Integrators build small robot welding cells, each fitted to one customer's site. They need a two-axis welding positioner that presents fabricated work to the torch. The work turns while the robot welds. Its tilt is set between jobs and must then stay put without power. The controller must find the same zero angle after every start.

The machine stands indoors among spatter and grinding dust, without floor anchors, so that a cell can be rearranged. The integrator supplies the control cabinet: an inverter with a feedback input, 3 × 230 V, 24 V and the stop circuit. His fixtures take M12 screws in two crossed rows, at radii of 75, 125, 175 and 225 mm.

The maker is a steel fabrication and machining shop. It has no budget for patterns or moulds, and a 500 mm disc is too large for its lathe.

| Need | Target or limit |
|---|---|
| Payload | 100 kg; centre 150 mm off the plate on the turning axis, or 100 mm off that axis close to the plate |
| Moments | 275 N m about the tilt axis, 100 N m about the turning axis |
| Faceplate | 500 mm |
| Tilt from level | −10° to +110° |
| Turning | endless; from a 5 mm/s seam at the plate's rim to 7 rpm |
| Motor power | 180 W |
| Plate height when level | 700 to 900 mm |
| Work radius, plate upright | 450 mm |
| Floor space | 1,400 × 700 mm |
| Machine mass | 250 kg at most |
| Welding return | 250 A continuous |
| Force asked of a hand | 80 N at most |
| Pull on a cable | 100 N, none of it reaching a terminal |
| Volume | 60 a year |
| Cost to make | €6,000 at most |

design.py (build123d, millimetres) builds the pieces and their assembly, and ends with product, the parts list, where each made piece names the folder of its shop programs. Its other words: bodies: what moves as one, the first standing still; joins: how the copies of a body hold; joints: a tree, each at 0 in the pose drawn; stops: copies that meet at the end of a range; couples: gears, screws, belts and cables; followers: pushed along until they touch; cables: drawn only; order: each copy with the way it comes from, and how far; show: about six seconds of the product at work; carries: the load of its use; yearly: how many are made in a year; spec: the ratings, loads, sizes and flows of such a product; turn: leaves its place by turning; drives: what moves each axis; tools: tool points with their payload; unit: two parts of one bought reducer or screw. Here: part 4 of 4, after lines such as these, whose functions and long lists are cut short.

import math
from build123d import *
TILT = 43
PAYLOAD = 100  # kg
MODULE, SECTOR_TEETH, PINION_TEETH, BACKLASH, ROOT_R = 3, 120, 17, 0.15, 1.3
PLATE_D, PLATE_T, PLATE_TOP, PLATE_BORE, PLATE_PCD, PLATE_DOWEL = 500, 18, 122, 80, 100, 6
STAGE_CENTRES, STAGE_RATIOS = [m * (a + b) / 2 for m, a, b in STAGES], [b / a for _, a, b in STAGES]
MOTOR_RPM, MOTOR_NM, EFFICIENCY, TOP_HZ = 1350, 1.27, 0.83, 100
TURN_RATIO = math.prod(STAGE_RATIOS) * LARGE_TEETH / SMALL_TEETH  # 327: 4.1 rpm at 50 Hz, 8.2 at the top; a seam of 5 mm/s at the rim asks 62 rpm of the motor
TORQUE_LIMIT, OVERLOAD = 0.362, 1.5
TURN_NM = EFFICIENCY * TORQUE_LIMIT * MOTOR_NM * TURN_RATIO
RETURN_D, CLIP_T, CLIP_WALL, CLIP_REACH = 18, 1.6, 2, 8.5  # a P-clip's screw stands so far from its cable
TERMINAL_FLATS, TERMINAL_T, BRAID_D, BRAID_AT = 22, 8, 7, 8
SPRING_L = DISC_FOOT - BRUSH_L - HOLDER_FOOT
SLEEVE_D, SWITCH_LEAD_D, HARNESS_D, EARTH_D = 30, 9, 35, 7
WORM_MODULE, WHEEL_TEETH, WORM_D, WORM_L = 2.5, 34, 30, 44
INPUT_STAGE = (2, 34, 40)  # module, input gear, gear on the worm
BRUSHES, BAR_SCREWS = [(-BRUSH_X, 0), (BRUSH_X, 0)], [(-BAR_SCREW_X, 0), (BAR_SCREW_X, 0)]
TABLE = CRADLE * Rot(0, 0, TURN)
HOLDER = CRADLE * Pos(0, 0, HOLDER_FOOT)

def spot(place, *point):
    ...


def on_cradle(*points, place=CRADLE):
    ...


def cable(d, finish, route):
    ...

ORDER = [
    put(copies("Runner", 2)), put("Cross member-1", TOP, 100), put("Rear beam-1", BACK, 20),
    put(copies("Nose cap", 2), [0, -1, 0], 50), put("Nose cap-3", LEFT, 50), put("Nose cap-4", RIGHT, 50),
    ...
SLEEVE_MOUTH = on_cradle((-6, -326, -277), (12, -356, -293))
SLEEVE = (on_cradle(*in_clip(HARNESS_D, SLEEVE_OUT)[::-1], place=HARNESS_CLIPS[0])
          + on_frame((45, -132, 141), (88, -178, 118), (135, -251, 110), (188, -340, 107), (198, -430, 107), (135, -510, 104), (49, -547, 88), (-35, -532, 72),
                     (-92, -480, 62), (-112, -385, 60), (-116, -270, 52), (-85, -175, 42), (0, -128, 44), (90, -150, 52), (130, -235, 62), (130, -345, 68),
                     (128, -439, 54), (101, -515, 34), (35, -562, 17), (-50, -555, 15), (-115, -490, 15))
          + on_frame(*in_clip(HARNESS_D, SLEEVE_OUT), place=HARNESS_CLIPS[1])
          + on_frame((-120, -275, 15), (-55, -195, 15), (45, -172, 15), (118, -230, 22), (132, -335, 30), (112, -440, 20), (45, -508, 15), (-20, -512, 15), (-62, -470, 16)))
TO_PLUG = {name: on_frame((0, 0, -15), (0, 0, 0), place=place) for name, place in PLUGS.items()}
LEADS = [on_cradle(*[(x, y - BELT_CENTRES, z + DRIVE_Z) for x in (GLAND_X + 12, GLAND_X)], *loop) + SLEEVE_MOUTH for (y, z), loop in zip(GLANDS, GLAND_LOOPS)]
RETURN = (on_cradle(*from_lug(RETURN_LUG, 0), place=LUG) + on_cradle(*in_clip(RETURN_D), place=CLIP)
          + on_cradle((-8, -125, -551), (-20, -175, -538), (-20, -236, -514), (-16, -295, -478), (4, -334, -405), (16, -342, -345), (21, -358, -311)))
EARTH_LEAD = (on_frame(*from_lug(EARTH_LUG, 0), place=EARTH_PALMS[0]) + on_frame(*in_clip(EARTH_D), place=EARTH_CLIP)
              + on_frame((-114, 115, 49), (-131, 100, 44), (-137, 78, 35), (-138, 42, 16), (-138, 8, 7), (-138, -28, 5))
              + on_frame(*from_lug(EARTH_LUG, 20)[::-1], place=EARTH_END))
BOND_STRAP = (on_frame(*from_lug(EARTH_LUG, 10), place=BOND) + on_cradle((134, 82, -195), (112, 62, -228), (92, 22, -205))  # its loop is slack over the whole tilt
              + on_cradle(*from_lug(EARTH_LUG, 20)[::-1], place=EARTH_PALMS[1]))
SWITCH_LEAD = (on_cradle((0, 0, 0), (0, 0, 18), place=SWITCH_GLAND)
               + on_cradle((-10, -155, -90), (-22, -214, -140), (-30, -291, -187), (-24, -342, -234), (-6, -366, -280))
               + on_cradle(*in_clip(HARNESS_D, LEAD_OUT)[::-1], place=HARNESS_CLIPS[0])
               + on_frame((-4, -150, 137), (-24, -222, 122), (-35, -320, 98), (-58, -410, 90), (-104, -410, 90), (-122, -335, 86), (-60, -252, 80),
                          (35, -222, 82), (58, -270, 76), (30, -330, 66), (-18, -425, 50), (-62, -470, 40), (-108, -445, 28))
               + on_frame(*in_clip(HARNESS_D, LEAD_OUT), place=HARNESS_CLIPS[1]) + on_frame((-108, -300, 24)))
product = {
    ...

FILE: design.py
    "couples": [
        {"follows": "pinion", "drive": "tilt", "ratio": -SECTOR_TEETH / PINION_TEETH, "between": ["Pinion-1", "Sector-1"]},
        {"follows": "worm", "drive": "pinion", "ratio": -WHEEL_TEETH, "between": ["Worm-1", "Worm wheel-1"], "unit": True},
        {"follows": "handwheel", "drive": "worm", "ratio": -INPUT_STAGE[2] / INPUT_STAGE[1], "between": ["Input shaft-1", "Worm-1"], "unit": True},
        {"follows": "drive output", "drive": "turn", "between": ["Small pulley-1", "Large pulley-1"], "belt": "Timing belt-1"},
        {"follows": "layshaft", "drive": "drive output", "ratio": -STAGE_RATIOS[2], "between": ["Drive layshaft-1", "Drive output shaft-1"], "unit": True},
        {"follows": "fast shaft", "drive": "layshaft", "ratio": -STAGE_RATIOS[1], "between": ["Drive fast shaft-1", "Drive layshaft-1"], "unit": True},
        {"follows": "rotor", "drive": "fast shaft", "ratio": -STAGE_RATIOS[0], "between": ["Motor rotor-1", "Drive fast shaft-1"], "unit": True},
    ],
    "drives": [{"joint": "turn", "by": ["Motor stator-1", "Motor rotor-1"], "rated": round(TURN_NM), "peak": round(OVERLOAD * TURN_NM),
                "speed": int(6 * MOTOR_RPM * TOP_HZ / 50 / TURN_RATIO), "brake": True}],
    "tools": [{"on": "Faceplate-1", "at": spot(TABLE, 0, 0, PLATE_TOP), "payload_kg": PAYLOAD}],
    # Electrics. The cabinet stands apart and is left out; its emergency stop takes the inverter's torque off and drops the brake.
    #   Motor rail: 3 x 230 V, 2.2 A, from the cabinet's 0.37 kW inverter behind a 10 A breaker. It runs the motor (1.0 A) in closed-loop vector control,
    #     with the torque limits given above. Screened hybrid cable, 4 x 1.0 mm2 and the brake's pair, from the motor plug to the upper gland.
    #   Control rail: 24 V, 2.5 A, from the cabinet's supply, fused at 2 A. Brake, 0.3 A: relay output, 2 x 0.75 mm2 in the hybrid cable.
    #     Encoder, 50 mA, to the inverter's feedback input, and the winding's PTC thermistors to its trip input: 8 x 0.25 mm2, screened,
    #     from the encoder plug to the lower gland. Its count gives the plate's speed, and its angle from the home switch.
    #     Home switch, 10 mA: NO and NC inputs, 4 x 0.75 mm2 with earth, from the switch plug.
    #   Welding return: 300 A from faceplate and spindle through contact disc, two brushes, their braids and terminals, bar and lug;
    #     95 mm2 in 105 C rubber to the welding plug, for continuous duty inside the sleeve. The holder insulates the brushes from the cradle.
    #   Earth: a 16 mm2 strap bonds the cradle to the frame past the tilt bearings and gears, and a 16 mm2 lead the frame to the cabinet's earth bar.
    #     Should the return be open, these carry the stray welding current, and not the motor's earth core, until the cabinet's relay in that lead
    #     stops the welder at 15 A. The relay is packed with the machine for the integrator to fit there, and is left out here like the cabinet.
    "cables": [
        cable(SLEEVE_D, "#2b2927 fabric", SLEEVE_MOUTH + SLEEVE),  # it is wrapped round its cables; the return joins them before the clip
        *[cable(d, "black rubber", lead + SLEEVE + TO_PLUG[name]) for d, lead, name in zip((9.5, 6.5), LEADS, ("motor", "encoder"))],
        cable(RETURN_D, "black rubber", RETURN + SLEEVE + TO_PLUG["welding"]),
        cable(SWITCH_LEAD_D, "black rubber", SWITCH_LEAD + TO_PLUG["switch"]),
        *[cable(EARTH_D, "#8fb02c plastic", route) for route in (EARTH_LEAD, BOND_STRAP)],
        *[cable(BRAID_D, "copper", on_cradle((x, y - BRAID_AT, SPRING_L), (x + BRAID_AT, y, (SPRING_L + TERMINAL_T) / 2), (x, y + BRAID_AT, TERMINAL_T), place=HOLDER))
          for x, y in BRUSHES],  # half a turn of slack, for 10 mm of wear
    ],
    "order": ORDER,
    "show": [{"move": {"tilt": -TILT, "turn": 50}, "seconds": 1.2}, {"move": {"turn": 122}, "seconds": 1.5, "steady": True},
             {"move": {"tilt": 90 - TILT, "turn": 218}, "seconds": 2},
             {"move": {"turn": 300}, "seconds": 1.7, "steady": True}, {"move": {"tilt": 0, "turn": 360}, "seconds": 1.3}],
    "carries": [{"on": ["Faceplate-1"], "newtons": 9.81 * PAYLOAD}],
    "spec": {"grams": 200000, "volts": 230, "watts": 180, "loads": [{"joint": "tilt", "newton_metres": 275}, {"joint": "turn", "newton_metres": 100}]},
}
